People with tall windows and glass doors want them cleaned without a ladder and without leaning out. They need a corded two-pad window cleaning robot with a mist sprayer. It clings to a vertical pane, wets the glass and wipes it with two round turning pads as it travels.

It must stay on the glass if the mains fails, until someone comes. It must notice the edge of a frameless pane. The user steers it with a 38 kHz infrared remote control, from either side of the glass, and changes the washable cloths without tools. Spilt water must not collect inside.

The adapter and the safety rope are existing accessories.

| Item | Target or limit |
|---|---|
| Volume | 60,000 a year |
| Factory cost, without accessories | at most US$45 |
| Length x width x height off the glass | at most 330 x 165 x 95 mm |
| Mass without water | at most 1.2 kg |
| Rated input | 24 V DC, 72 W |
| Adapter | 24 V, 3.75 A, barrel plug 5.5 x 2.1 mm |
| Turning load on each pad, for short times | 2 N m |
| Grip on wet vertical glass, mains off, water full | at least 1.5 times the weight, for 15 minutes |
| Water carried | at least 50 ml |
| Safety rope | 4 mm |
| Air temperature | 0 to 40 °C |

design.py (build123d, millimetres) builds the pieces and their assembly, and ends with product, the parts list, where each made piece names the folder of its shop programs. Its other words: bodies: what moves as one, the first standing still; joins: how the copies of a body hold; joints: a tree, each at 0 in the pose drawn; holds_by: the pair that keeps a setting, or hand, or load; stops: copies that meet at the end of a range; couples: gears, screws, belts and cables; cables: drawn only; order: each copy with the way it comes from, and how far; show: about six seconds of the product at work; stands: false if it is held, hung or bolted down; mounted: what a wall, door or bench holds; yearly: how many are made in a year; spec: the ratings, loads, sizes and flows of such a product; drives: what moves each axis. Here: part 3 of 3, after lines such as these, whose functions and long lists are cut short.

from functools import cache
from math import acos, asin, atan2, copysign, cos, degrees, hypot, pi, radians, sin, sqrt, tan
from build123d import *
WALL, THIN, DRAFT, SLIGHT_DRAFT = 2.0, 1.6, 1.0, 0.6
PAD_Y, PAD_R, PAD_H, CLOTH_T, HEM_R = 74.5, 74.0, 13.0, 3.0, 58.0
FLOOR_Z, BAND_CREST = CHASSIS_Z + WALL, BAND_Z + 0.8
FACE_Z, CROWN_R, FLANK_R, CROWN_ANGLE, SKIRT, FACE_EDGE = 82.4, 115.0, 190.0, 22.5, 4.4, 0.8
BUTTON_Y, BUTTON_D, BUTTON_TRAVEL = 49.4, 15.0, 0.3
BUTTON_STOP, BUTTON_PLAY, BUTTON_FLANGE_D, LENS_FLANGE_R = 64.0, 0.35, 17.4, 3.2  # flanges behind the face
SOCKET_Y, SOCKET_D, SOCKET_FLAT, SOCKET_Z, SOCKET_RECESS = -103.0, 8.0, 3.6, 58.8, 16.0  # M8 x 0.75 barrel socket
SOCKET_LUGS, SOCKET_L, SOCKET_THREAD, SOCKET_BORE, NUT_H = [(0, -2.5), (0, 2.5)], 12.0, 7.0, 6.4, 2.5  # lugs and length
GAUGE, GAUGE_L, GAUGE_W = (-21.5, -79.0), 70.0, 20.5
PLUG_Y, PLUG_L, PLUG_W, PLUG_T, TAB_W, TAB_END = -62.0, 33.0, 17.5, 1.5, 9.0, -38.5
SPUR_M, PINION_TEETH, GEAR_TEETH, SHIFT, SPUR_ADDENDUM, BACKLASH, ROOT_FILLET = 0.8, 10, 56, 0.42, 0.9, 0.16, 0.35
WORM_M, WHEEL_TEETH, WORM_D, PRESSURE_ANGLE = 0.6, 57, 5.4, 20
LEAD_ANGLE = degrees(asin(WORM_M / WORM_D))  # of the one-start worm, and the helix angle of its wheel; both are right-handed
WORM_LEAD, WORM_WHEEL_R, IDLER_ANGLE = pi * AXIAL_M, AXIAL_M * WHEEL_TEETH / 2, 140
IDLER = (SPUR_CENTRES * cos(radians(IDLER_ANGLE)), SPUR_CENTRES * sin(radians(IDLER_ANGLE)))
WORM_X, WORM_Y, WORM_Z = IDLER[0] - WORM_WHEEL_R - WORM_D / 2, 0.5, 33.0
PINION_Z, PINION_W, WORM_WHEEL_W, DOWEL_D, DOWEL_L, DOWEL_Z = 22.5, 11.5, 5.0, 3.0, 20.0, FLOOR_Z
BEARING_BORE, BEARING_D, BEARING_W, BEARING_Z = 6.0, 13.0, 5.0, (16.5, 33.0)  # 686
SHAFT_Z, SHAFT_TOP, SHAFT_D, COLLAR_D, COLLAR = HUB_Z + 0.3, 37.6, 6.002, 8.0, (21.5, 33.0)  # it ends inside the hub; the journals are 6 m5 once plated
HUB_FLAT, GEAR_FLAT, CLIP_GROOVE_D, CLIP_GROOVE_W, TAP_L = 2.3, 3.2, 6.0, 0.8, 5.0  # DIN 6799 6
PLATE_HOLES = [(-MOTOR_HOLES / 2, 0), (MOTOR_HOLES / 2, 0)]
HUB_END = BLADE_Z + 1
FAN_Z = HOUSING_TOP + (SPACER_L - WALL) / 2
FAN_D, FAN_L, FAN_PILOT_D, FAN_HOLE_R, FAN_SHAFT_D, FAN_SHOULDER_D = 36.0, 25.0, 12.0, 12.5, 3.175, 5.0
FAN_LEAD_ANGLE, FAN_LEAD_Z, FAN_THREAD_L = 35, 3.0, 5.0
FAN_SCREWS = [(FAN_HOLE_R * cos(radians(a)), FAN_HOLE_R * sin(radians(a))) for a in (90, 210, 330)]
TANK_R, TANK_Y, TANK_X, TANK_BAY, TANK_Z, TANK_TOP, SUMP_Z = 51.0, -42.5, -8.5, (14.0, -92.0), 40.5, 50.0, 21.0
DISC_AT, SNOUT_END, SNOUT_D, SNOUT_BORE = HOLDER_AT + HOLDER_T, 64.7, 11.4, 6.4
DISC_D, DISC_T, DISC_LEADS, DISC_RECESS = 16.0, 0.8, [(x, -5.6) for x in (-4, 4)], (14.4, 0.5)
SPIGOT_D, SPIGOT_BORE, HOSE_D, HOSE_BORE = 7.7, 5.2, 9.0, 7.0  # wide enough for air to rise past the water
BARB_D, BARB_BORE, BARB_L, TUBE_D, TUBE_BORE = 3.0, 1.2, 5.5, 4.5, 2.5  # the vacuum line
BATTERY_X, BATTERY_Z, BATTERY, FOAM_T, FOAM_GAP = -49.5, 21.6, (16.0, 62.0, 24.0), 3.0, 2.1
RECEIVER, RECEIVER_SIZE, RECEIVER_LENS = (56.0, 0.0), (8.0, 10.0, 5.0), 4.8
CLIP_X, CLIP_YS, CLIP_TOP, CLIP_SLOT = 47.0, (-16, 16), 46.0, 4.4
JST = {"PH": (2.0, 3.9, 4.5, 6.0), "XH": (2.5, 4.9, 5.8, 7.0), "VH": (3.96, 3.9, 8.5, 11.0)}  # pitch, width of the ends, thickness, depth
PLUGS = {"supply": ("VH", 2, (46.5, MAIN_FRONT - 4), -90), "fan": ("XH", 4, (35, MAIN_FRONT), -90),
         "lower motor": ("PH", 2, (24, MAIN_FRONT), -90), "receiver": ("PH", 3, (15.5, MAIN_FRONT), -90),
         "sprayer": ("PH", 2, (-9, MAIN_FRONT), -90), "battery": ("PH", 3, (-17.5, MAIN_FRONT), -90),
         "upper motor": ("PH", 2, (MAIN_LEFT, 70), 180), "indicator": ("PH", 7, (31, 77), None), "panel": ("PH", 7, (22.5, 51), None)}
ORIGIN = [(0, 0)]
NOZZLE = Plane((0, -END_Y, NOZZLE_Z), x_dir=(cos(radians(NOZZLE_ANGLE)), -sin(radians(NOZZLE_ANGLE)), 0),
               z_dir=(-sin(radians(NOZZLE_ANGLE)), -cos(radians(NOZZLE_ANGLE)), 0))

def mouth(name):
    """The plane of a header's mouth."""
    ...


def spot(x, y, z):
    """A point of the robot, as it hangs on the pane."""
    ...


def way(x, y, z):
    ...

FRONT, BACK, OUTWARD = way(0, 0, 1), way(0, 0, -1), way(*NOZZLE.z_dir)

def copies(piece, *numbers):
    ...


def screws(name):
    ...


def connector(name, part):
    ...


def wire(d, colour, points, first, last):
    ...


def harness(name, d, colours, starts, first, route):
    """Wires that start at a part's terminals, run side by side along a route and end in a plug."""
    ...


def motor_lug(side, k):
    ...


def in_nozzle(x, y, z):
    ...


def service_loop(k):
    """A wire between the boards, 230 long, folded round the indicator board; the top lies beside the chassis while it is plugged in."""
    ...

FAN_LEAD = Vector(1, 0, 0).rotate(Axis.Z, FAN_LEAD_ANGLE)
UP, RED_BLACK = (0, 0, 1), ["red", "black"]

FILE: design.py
CABLES = [
    *harness("supply", 1.8, RED_BLACK, [[(1.2, SOCKET_Y + y, SOCKET_Z - WALL - SOCKET_L + 1)] for _, y in SOCKET_LUGS], (1, 0, 0),
             [(18, -103, 44.5), (31, -103, 44), (44, -90, 44), (31, -78, 45.5), (19, -90, 47.5), (31, -103, 48.5), (44, -90, 50),  # a turn of slack
              (46, -70, 51), (CLIP_X, -50, 49.5), (CLIP_X, -28, 44), (CLIP_X, -12, 43.5), (CLIP_X, 16, 43.5), (CLIP_X, 33, 47.5)]),
    *harness("fan", 1.4, ["red", "black", "blue", "yellow"],
             [[FAN_LEAD * (FAN_D / 2 + 2) + Vector(-FAN_LEAD.Y, FAN_LEAD.X, 0) * 2 * (k - 1.5) + Vector(0, 0, FAN_Z + FAN_LEAD_Z)] for k in range(4)],
             FAN_LEAD, [(28, 20.5, 53.8), (34.5, 33, 51)]),
    *harness("lower motor", 1.2, RED_BLACK, [[motor_lug(-1, 0), (48.5, -36, 40)], [motor_lug(-1, 1), (34, -37, 40), (43, -29.5, 41)]], UP,
             [(CLIP_X, -20, 40.5), (CLIP_X, -10, 40.5), (CLIP_X, 10, 40.5), (CLIP_X, 19, 40.5), (40, 30, 43.5), (27, 38.5, 46.5)]),
    *harness("upper motor", 1.2, RED_BLACK, [[motor_lug(1, 1), (-31.1, 39, 42), (-30, 46, 47)], [motor_lug(1, 0), (-49, 39, 42), (-43, 45, 47.5)]], UP,
             [(-32, 55, 47.8), (-31, 66, 47.2)]),
    *harness("battery", 1.3, ["red", "white", "black"], [[(BATTERY_X + 3, 26.5 + 1.4 * k, BATTERY_Z + BATTERY[2] - 0.2 * k)] for k in range(3)], UP,
             [(-40.5, 30.8, 52), (-29, 35, 50), (-20, 40, 47.2)]),
    *harness("sprayer", 0.8, RED_BLACK,
             [[in_nozzle(x, y, DISC_AT), in_nozzle(x, y, DISC_AT + 2), in_nozzle(x - 2.8, y - 2, DISC_AT + 6.6 + x / 8)]
              for x, y in DISC_LEADS[::-1]], NOZZLE.z_dir,
             [(-53, -100, 26), (-57, -75, 27), (-54.5, -52, 31), (-52, -38, 39), (-47, -29, 49),
              (-38, -17, 53), (-36, 14, 53), (-28, 30, 51.5), (-12.5, 41.5, 48)]),
    *harness("receiver", 0.9, ["red", "white", "black"], [[(RECEIVER[0] + 1.3 * (1 - k), 0, FLOOR_Z + RECEIVER_SIZE[2])] for k in range(3)], UP,
             [(55.5, 6, 33), (54.5, 20, 38), (45, 33, 42), (30, 36, 44), (18, 41.5, 46.5)]),
    *[wire(0.9, colour, service_loop(k), UP, (0, 0, -1)) for k, colour in enumerate(["red", "black", "white", "green", "orange", "brown", "blue"])],
]

SIDES = [("upper", 1, 1), ("lower", 2, -1)]  # name, number of the copies, sign of Y
SPUR_RATIO = GEAR_TEETH / PINION_TEETH
PAD_RPM, PAD_RATED, PAD_PEAK = 7200, 0.01, 0.015  # the motor's speed and torques, N m
EFFICIENCY = 0.5
RATIO = SPUR_RATIO * WHEEL_TEETH


def put(what, way_in=None, travel=30):
    return {"put": [what] if isinstance(what, str) else what, **({"from": way_in, "travel": travel} if way_in else {})}


def bearing(n):
    return [f"Bearing outer ring-{n}", f"Bearing inner ring-{n}"]


def drive_steps(name, n, s):
    """Both meshes are packed with a PTFE grease for plastics before the lid goes on."""
    along = way(0, s, 0)
    motor = [put([f"Pad motor-{n}", f"Pad motor rotor-{n}"]), put(f"Motor plate-{n}", along, 14), put(copies("Motor screw", 2 * n - 1, 2 * n), along, 14),
             put(f"Worm-{n}", along, 12), put([f"Worm bearing outer ring-{n}", f"Worm bearing inner ring-{n}"], along, 8),
             put(f"Worm clip-{n}", way(-s, 0, 0), 6)]
    return {"group": f"{name} drive", "steps": [
        put(f"Gear case-{n}"), put(bearing(2 * n - 1), FRONT), put(f"Idler pin-{n}", FRONT), put(f"Output shaft-{n}", FRONT), put(f"Output gear-{n}", FRONT),
        {"put": [f"Gear clip-{n}"], "path": [way(-10 * s, 0, 0), way(0, 0, 15)]},
        {"group": f"{name} motor", "steps": motor}, put(f"@{name} motor", FRONT),
        {"group": f"{name} idler", "steps": [put(f"Idler pinion-{n}"), put(f"Worm wheel-{n}", FRONT, 8)]},
        # The wheel's slanted teeth screw into the worm as it slides down its pin
        {"put": [f"@{name} idler"], "path": [way(0, 0, WORM_WHEEL_W - 0.5), way(0, 0, 25)], "at": spot(s * IDLER[0], s * (PAD_Y + IDLER[1]), WORM_Z),
         "lead": round(2 * pi * WORM_WHEEL_R / tan(radians(LEAD_ANGLE)))},
        put(bearing(2 * n), FRONT, 10),
        {"group": f"{name} lid", "steps": [put(f"Gear lid-{n}"), put(f"Motor cushion-{n}", BACK, 15)]}, put(f"@{name} lid", FRONT, 20),
        put(screws(f"{name} lid"), FRONT, 15), put(f"Case O ring-{n}", BACK, 15)]}


def plug_in(name):
    return put(connector(name, "plug"), way(*mouth(name).z_dir), JST[PLUGS[name][0]][3])


def made(material, finish, folder=None, **more):
    return {"folder": folder, "material": material, "finish": finish, **more}


def bought(name, finish, material, grams, **more):
    return {"bought": name, "finish": finish, "material": material, "grams": grams, **more}


def tapped(places, d, pitch, z0, z1):
    return [{"male": False, "d": d, "pitch": pitch, "from": [x, y, z0], "to": [x, y, z1]} for x, y in places]


WHITE, BLACK = "#f3f4f8 plastic", "#1d1e20 plastic"
PAD_MOTOR = "DC motor 370, 24 V 7.5 W, 7200 rpm, 10 mNm, knurled shaft"
FAN_MOTOR = ("brushless fan motor 3625, 1600 rpm a volt, with closed-loop speed controller for 12 to 26 V, 24 V 50 W, 20000 rpm from 14 V, 20 mNm, "
             "shouldered and knurled shaft")
SOCKET = "DC socket 5.5 x 2.1, M8 x 0.75, 24 V 5 A"
SWITCH = "tactile switch 6 x 6 x 5, 3.5 N, with return spring"
PIECES = {
    "Chassis": made("ABS", BLACK), "Rim band": made("TPU", "#d9cf45 plastic"), "Shell": made("ABS", "#e4e9f2 plastic"),
    "Face cover": made("ABS", WHITE), "Vent wall": made("ABS", "#dcdde2 plastic"), "Receiver window": made("PC", "#303134 plastic"),
    "Amber lens": made("PC", "#f5b060 plastic", "lamp_lens"), "Red lens": made("PC", "#dd3350 plastic", "lamp_lens"),
    "Blue lens": made("PC", "#5570ee plastic", "lamp_lens"), "Button": made("ABS", "#2c2d30 plastic"),
    "Cloth": made("fabric", "#aaa197 fabric"), "Cloth ring": made("ABS", BLACK), "Wheel": made("ABS", BLACK),
    "Wheel hub": made("sintered steel", "zinc steel"), "Wheel seal": made("rubber EPDM", "black rubber"),
    "Gear case": made("PA6-GF30", BLACK), "Gear lid": made("PA6-GF30", BLACK),
    "Output shaft": made("free-cutting steel 11SMnPb30", "nickel", threads=tapped(ORIGIN, 3, 0.5, SHAFT_Z, SHAFT_Z + TAP_L)),
    "Output gear": made("sintered steel", "steel"), "Idler pinion": made("sintered steel", "steel"),
    "Worm wheel": made("acetal (POM)", "white plastic"), "Worm": made("free-cutting steel 11SMnPb30", "steel"),
    "Motor plate": made("galvanised steel DX51D", "zinc steel"),
    "Duct gasket": made("foam", "black foam"), "Duct lid": made("ABS", BLACK), "Fan housing": made("ABS", BLACK),
    "Motor cushion": made("rubber EPDM", "black rubber"), "Nozzle gasket": made("foam", "black foam"),
    "Impeller": made("PA6-GF30", "grey plastic", set=True), "Impeller shroud": made("PA6-GF30", "grey plastic"),
    "Tank": made("copolyester", "#8fcdf5 clear plastic"), "Tank lid": made("copolyester", "#8fcdf5 clear plastic", set=True),
    "Fill plug": made("silicone", "#2a2b2e rubber"),
    "Atomiser holder": made("ABS", WHITE), "Atomiser seat": made("silicone", "white rubber"), "Atomiser retainer": made("ABS", "#77797e plastic"),
    "Main board": made("FR4", "green plastic"), "Indicator board": made("FR4", "green plastic"), "Battery pad": made("foam", "black foam"),
    "Screw": {"bought": "TAPPING 2.9x9.5"}, "Long screw": {"bought": "TAPPING 2.9x13"},
    "Board screw": {"bought": "TAPPING 2.2x6.5"}, "Sprayer screw": {"bought": "TAPPING 2.2x13"},
    "Motor screw": {"bought": "ISO7045 M3x4"}, "Wheel screw": {"bought": "ISO7045 M3x6"}, "Fan screw": {"bought": "ISO7380 M3x10"},
    "Bearing outer ring": {"bought": "BEARING 686"}, "Bearing inner ring": {"bought": "BEARING 686"},
    "Worm bearing outer ring": {"bought": "BEARING 683"}, "Worm bearing inner ring": {"bought": "BEARING 683"},
    "Idler pin": bought("hardened and ground dowel pin ISO 8734 3 m6 x 20", "steel", "bearing steel 100Cr6", 1.1),
    "Gear clip": {"bought": "DIN6799 6"}, "Worm clip": {"bought": "DIN6799 1.9"}, "Case O ring": {"bought": "ORING 17x1.5"},
    "Wheel washer": {"bought": "ISO7089 M3"}, "Fan washer": {"bought": "ISO7089 M3"}, "Impeller nut": {"bought": "ISO10511 M3"},
    "Fan spacer": bought("steel spacer 3.2 x 4.5 x 5", "zinc steel", "steel", 0.3),
    "Motor damper": bought("rubber grommet 4.5 x 6.5 x 9.5 for a 2 mm wall", "black rubber", "rubber EPDM", 0.3),
    "Hem elastic": bought("braided elastic 3 mm, sewn into a ring that pulls with 8 N", "grey fabric", "fabric", 1.2),
    "Pad motor": bought(PAD_MOTOR, "zinc steel", "steel", 34, threads=tapped(PLATE_HOLES, 3, 0.5, 0, -3.5)),
    "Pad motor rotor": bought(PAD_MOTOR, "steel", "steel", 20),
    "Fan motor": bought(FAN_MOTOR, "zinc steel", "steel", 87, threads=tapped(FAN_SCREWS, 3, 0.5, 0, 6)),
    "Fan motor rotor": bought(FAN_MOTOR, "steel", "steel", 23,
                              threads=[{"male": True, "d": 3, "pitch": 0.5, "from": [0, 0, HUB_END + 1 - FAN_Z], "to": [0, 0, HUB_END - FAN_THREAD_L - FAN_Z]}]),
    "Atomiser disc": bought("piezo mesh atomiser disc 16 mm, 110 kHz, 24 V 1.5 W", "stainless steel", "stainless steel 316", 0.8),
    "Water tube": bought("silicone tube 7 x 9", "clear", "silicone", 0.4, tube=HOSE_D),
    "Vacuum tube": bought("silicone tube 2.5 x 4.5", "clear", "silicone", 0.3, tube=TUBE_D),
    "Vacuum sensor": bought("gauge pressure sensor XGZP6859D, I2C, -10 kPa", BLACK, "PPS", 0.5),
    "Battery": bought("lithium polymer battery 4S 14.8 V 650 mAh with protection, cell balancing and thermistor", "#3f6fb5 plastic", "lithium polymer", 55),
    "Rear receiver": bought("infrared receiver module 38 kHz 3.3 V", BLACK, "epoxy", 0.7),
    "Supply socket": bought(SOCKET, "nickel", "brass", 5,
                            threads=[{"male": True, "d": SOCKET_D, "pitch": 0.75, "from": [0, 0, 0], "to": [0, 0, SOCKET_THREAD]}]),
    "Socket insert": bought(SOCKET, BLACK, "PBT", 0.2),
    "Socket nut": bought("panel nut M8 x 0.75, 10 across flats", "nickel", "brass", 0.8, threads=tapped(ORIGIN, SOCKET_D, 0.75, 0, NUT_H)),
    "Switch": bought(SWITCH, BLACK, "PA6", 0.2), "Switch plunger": bought(SWITCH, BLACK, "PA6", 0.05),
    **{f"{series}{ways} {part}": bought(f"JST {series} {ways}-way {part}", "#f1eee4 plastic", "PA6", 0.1 * ways)
       for series, ways, _, _ in PLUGS.values() for part in ("header", "plug")},
}
for piece, entry in PIECES.items():
    if "folder" in entry:
        entry["folder"] = entry["folder"] or piece.lower().replace(" ", "_")

product = {
    "name": "Two-pad window cleaning robot",
    "yearly": 60000,
    "pieces": PIECES,
    "bodies": {
        "body": ["Chassis-1"],
        **{f"{name} pad": [f"{piece}-{n}" for piece in ("Cloth", "Hem elastic", "Cloth ring", "Wheel", "Wheel hub", "Wheel washer", "Wheel screw",
                                                        "Output shaft", "Output gear", "Gear clip")]
           + copies("Bearing inner ring", 2 * n - 1, 2 * n) for name, n, _ in SIDES},
        **{f"{name} idler": [f"Idler pinion-{n}", f"Worm wheel-{n}"] for name, n, _ in SIDES},
        **{f"{name} worm": [f"{piece}-{n}" for piece in ("Worm", "Pad motor rotor", "Worm bearing inner ring", "Worm clip")] for name, n, _ in SIDES},
        "fan": ["Fan motor rotor-1", "Impeller-1", "Impeller shroud-1", "Impeller nut-1"],
        "button": ["Button-1", "Switch plunger-1"],
    },
    "joins": [
        *[join for _, n, _ in SIDES for join in [
            [f"Cloth ring-{n}", f"Wheel-{n}", "snap"], [f"Wheel seal-{n}", "Chassis-1", "glue"], [f"Worm-{n}", f"Pad motor rotor-{n}", "press"],
            [f"Worm wheel-{n}", f"Idler pinion-{n}", "press"], [f"Worm bearing inner ring-{n}", f"Worm-{n}", "press"],
            [f"Hem elastic-{n}", f"Cloth-{n}", "sew"], [f"Motor cushion-{n}", f"Gear lid-{n}", "glue"],
            # Pin and bearings are also shut in between case and lid, so they stay in a seat at the wide end of its tolerance
            [f"Idler pin-{n}", f"Gear case-{n}", "press"], [f"Idler pin-{n}", f"Gear lid-{n}", "press"],
            [f"Bearing outer ring-{2 * n - 1}", f"Gear case-{n}", "press"], [f"Bearing outer ring-{2 * n}", f"Gear lid-{n}", "press"],
            *[[inner, f"Output shaft-{n}", "press"] for inner in copies("Bearing inner ring", 2 * n - 1, 2 * n)],
            # Every screw that goes into metal comes with a dry coat of thread locker, since a liquid one would craze the ABS
            [f"Wheel screw-{n}", f"Output shaft-{n}", "glue"], *[[screw, f"Pad motor-{n}", "glue"] for screw in copies("Motor screw", 2 * n - 1, 2 * n)]]],
        *[[screw, "Fan motor-1", "glue"] for screw in copies("Fan screw", 1, 2, 3)],
        # Ultrasonic welds: impeller and tank lid are moulded with energy directors, and drawn with these melted down
        ["Impeller shroud-1", "Impeller-1", "weld"], ["Tank lid-1", "Tank-1", "weld"],
        ["Impeller-1", "Fan motor rotor-1", "press"], ["Fill plug-1", "Tank lid-1", "snap"],
        ["Receiver window-1", "Face cover-1", "glue"], ["Rear receiver-1", "Chassis-1", "glue"],
        *[[f"{colour} lens-1", "Face cover-1", "press"] for colour in ("Amber", "Red", "Blue")],
        # The tubes are stretched over their spigots and drawn unstretched
        ["Water tube-1", "Tank-1", "press"], ["Water tube-1", "Atomiser holder-1", "press"],
        ["Vacuum tube-1", "Chassis-1", "press"], ["Vacuum tube-1", "Vacuum sensor-1", "press"],
        # The foam is self-adhesive
        ["Nozzle gasket-1", "Atomiser retainer-1", "glue"],
        ["Duct gasket-1", "Duct lid-1", "glue"], ["Battery pad-1", "Chassis-1", "glue"], ["Battery pad-2", "Battery-1", "glue"],
        ["Vacuum sensor-1", "Main board-1", "solder"], ["Switch-1", "Indicator board-1", "solder"],
        *[[connector(name, "header"), "Indicator board-1" if name == "panel" else "Main board-1", "solder"] for name in PLUGS],
        # The plugs hold by their contacts and friction locks, and come out by hand
        *[[connector(name, "plug"), connector(name, "header"), "press"] for name in PLUGS],
    ],
    "joints": [
        *[joint for name, _, s in SIDES for joint in [
            {"name": f"{name} pad", "type": "hinge", "on": "body", "moves": f"{name} pad", "at": spot(0, s * PAD_Y, BEARING_Z[0]), "axis": FRONT},
            {"name": f"{name} idler", "type": "hinge", "on": "body", "moves": f"{name} idler",
             "at": spot(s * IDLER[0], s * (PAD_Y + IDLER[1]), WORM_Z), "axis": FRONT},
            {"name": f"{name} worm", "type": "hinge", "on": "body", "moves": f"{name} worm", "at": spot(s * WORM_X, s * PAD_Y, WORM_Z), "axis": way(0, s, 0)}]],
        {"name": "fan", "type": "hinge", "on": "body", "moves": "fan", "at": spot(0, 0, FAN_Z), "axis": FRONT},
        # The button rests on the plunger; through its free play, below 0, the plunger would stay behind
        {"name": "button", "type": "slide", "on": "body", "moves": "button", "at": spot(0, BUTTON_Y, BUTTON_STOP), "axis": BACK,
         "range": [-BUTTON_PLAY, BUTTON_TRAVEL], "holds_by": ["Switch-1", "Switch plunger-1"]},
    ],
    "stops": [{"joint": "button", "at": -BUTTON_PLAY, "between": ["Button-1", "Face cover-1"]},
              {"joint": "button", "at": BUTTON_TRAVEL, "between": ["Switch plunger-1", "Switch-1"]}],
    "couples": [couple for name, n, _ in SIDES for couple in [
        {"follows": f"{name} idler", "drive": f"{name} pad", "ratio": -SPUR_RATIO, "between": [f"Idler pinion-{n}", f"Output gear-{n}"]},
        {"follows": f"{name} worm", "drive": f"{name} idler", "ratio": WHEEL_TEETH, "between": [f"Worm-{n}", f"Worm wheel-{n}"]}]],
    "drives": [
        *[{"joint": f"{name} pad", "by": [f"Pad motor-{n}", f"Pad motor rotor-{n}"], "rated": round(PAD_RATED * RATIO * EFFICIENCY, 1),
           "peak": round(PAD_PEAK * RATIO * EFFICIENCY, 1), "speed": round(6 * PAD_RPM / RATIO)} for name, n, _ in SIDES],
        {"joint": "fan", "by": ["Fan motor-1", "Fan motor rotor-1"], "rated": 0.02, "peak": 0.03, "speed": 6 * 20000},
    ],
    # Rails: +24 V, 3.75 A, from the socket through J1 and a 4 A fuse; +14.8 V, 2 A, from the battery through J2 and a switching transistor;
    # VM, the higher of the two through a diode each, 3 A; +3.3 V, 0.3 A, from a step-down converter on VM.
    # Charger: a CN3704 on +24 V gives 0.29 A up to 16.8 V and stops when the pack is full, too cold or too hot, or when the controller says so.
    # Fan motor: VM 2.1 A, its own driver, speed command and tachometer, four wires to J3. It is wound for the battery, and its driver holds the speed
    # down to an empty pack: 16,000 rpm, 1.7 kPa and 38 N against a weight of 11 N, with 26 W, for 20 minutes. On the mains: 20,000 rpm and 59 N.
    # Pad motors: a DRV8870 each on VM, 0.4 A at their rating and limited to 0.6 A, two wires to J4 and J5.
    # Atomiser disc: a third DRV8870 and a resonant coil on VM, two wires to J6. Rear receiver: +3.3 V, three wires to J8.
    # Lamps, button and front receiver: seven wires to J7; the button stops the pads. Gyroscope and vacuum sensor: I2C on the board.
    # Alarm: a magnetic buzzer on +3.3 V, 0.2 A in pulses, through a transistor.
    "cables": CABLES,
    "order": [
        put("Chassis-1"),
        *[step for name, n, s in SIDES for step in (drive_steps(name, n, s), put(f"@{name} drive", FRONT, 45))],
        put(screws("drives"), FRONT, 20),
        {"group": "duct lid", "steps": [put("Duct lid-1"), put("Duct gasket-1", BACK, 10)]}, put("@duct lid", FRONT),
        {"group": "fan", "steps": [
            put("Fan housing-1"), put(copies("Motor damper", 1, 2, 3), FRONT, 10), put(copies("Fan spacer", 1, 2, 3), FRONT, 10),
            put(["Fan motor-1", "Fan motor rotor-1"], FRONT, 30), put(copies("Fan washer", 1, 2, 3), BACK), put(copies("Fan screw", 1, 2, 3), BACK),
            {"group": "impeller", "steps": [put("Impeller-1"), put("Impeller shroud-1", BACK, 10)]}, put("@impeller", BACK, 20),
            put("Impeller nut-1", BACK, 15)]},
        put("@fan", FRONT), put(screws("fan"), FRONT),
        put(copies("Wheel seal", 1, 2), BACK, 15), put(copies("Wheel hub", 1, 2), BACK, 15), put(copies("Wheel", 1, 2), BACK, 15),
        put(copies("Wheel washer", 1, 2), BACK, 15), put(copies("Wheel screw", 1, 2), BACK, 15), put("Rear receiver-1", FRONT),
        {"group": "main board", "steps": [
            put("Main board-1"), put([connector(name, "header") for name in PLUGS if name != "panel"], FRONT, 10), put("Vacuum sensor-1", BACK, 10)]},
        put("Vacuum tube-1", FRONT), put("@main board", FRONT), put(screws("board"), FRONT, 20),
        put("Rim band-1", FRONT, 60),
        {"group": "tank", "steps": [
            put("Tank-1"), put("Tank lid-1", FRONT, 10), put("Water tube-1", OUTWARD, 20), put("Atomiser holder-1", OUTWARD, 15),
            put("Atomiser seat-1", OUTWARD, 8), put("Atomiser disc-1", OUTWARD, 8), put("Atomiser retainer-1", OUTWARD, 8),
            put(copies("Sprayer screw", 1, 2), OUTWARD, 18), put("Nozzle gasket-1", OUTWARD, 8)]},
        put("@tank", FRONT, 40), put(screws("tank"), FRONT, 20),
        put("Battery pad-1", FRONT), put("Battery-1", FRONT), put("Battery pad-2", FRONT, 10),
        *[plug_in(name) for name in ("upper motor", "lower motor", "fan", "receiver", "sprayer")],
        # The socket comes with its lead soldered on. Its plug and the indicator lead's free plug hang through the shell's openings as the face goes on
        {"group": "top", "steps": [
            put("Shell-1"), put(copies("Vent wall", 1, 2), FRONT, 15),
            {"group": "face", "steps": [
                put("Face cover-1"), put(["Amber lens-1", "Red lens-1", "Blue lens-1", "Receiver window-1", "Button-1"], BACK, 25),
                put(["Supply socket-1", "Socket insert-1"], BACK, 25), put("Socket nut-1", FRONT, 10),
                {"group": "indicator board", "steps": [
                    put("Indicator board-1"), put(["Switch-1", "Switch plunger-1"], FRONT, 10),
                    put(connector("panel", "header"), FRONT, 10), plug_in("panel")]},
                put("@indicator board", BACK, 20), put(copies("Board screw", 1, 2, 3), BACK, 15)]},
            put("@face", FRONT, 40), put(screws("face"), BACK, 40)]},
        # The finished top lies face down beside the chassis while its two leads are plugged in, the battery last; then it is turned over onto the band
        *[plug_in(name) for name in ("indicator", "supply", "battery")],
        put("@top", FRONT, 60), put(screws("shell"), BACK, 30), put("Fill plug-1", FRONT, 15),

        *[step for name, n, _ in SIDES for step in (
            {"group": f"{name} cloth", "steps": [
                put(f"Cloth ring-{n}"), {"group": f"{name} hem", "steps": [put(f"Cloth-{n}"), put(f"Hem elastic-{n}", FRONT, 10)]},
                put(f"@{name} hem", BACK, 15)]},
            put(f"@{name} cloth", BACK, 20))],
    ],
    "show": [
        {"move": {"button": BUTTON_TRAVEL}, "seconds": 0.3}, {"light": True, "move": {"button": 0, "fan": 720}, "seconds": 0.7},
        {"move": {"upper pad": 180, "lower pad": 30, "fan": 2520}, "seconds": 1.4, "steady": True},
        {"move": {"upper pad": 150, "lower pad": -150, "fan": 4320}, "seconds": 1.4, "steady": True},
        {"move": {"upper pad": 330, "lower pad": -120, "fan": 6120}, "seconds": 1.4, "steady": True},
        {"move": {"upper pad": 300, "lower pad": -300, "fan": 7920}, "seconds": 1.4, "steady": True},
    ],
    "stands": False,
    "mounted": ["Chassis-1"],  # nothing is bolted: the vacuum holds the cloths on the pane, and they carry the chassis
    "spec": {
        "size": [2 * PAD_R, FACE_Z, 2 * (PAD_Y + PAD_R)],
        "grams": 1085,
        "volts": 24, "watts": 72,
        "loads": [{"joint": f"{name} pad", "newton_metres": 2} for name, _, _ in SIDES],
        "flows": [{"of": "water", "bar": 0.01, "in": spot(GAUGE[0], PLUG_Y, TANK_TOP + 5), "out": spot(*in_nozzle(0, 0, DISC_AT - DISC_T - 0.8)), "bore": 4}],
    },
}
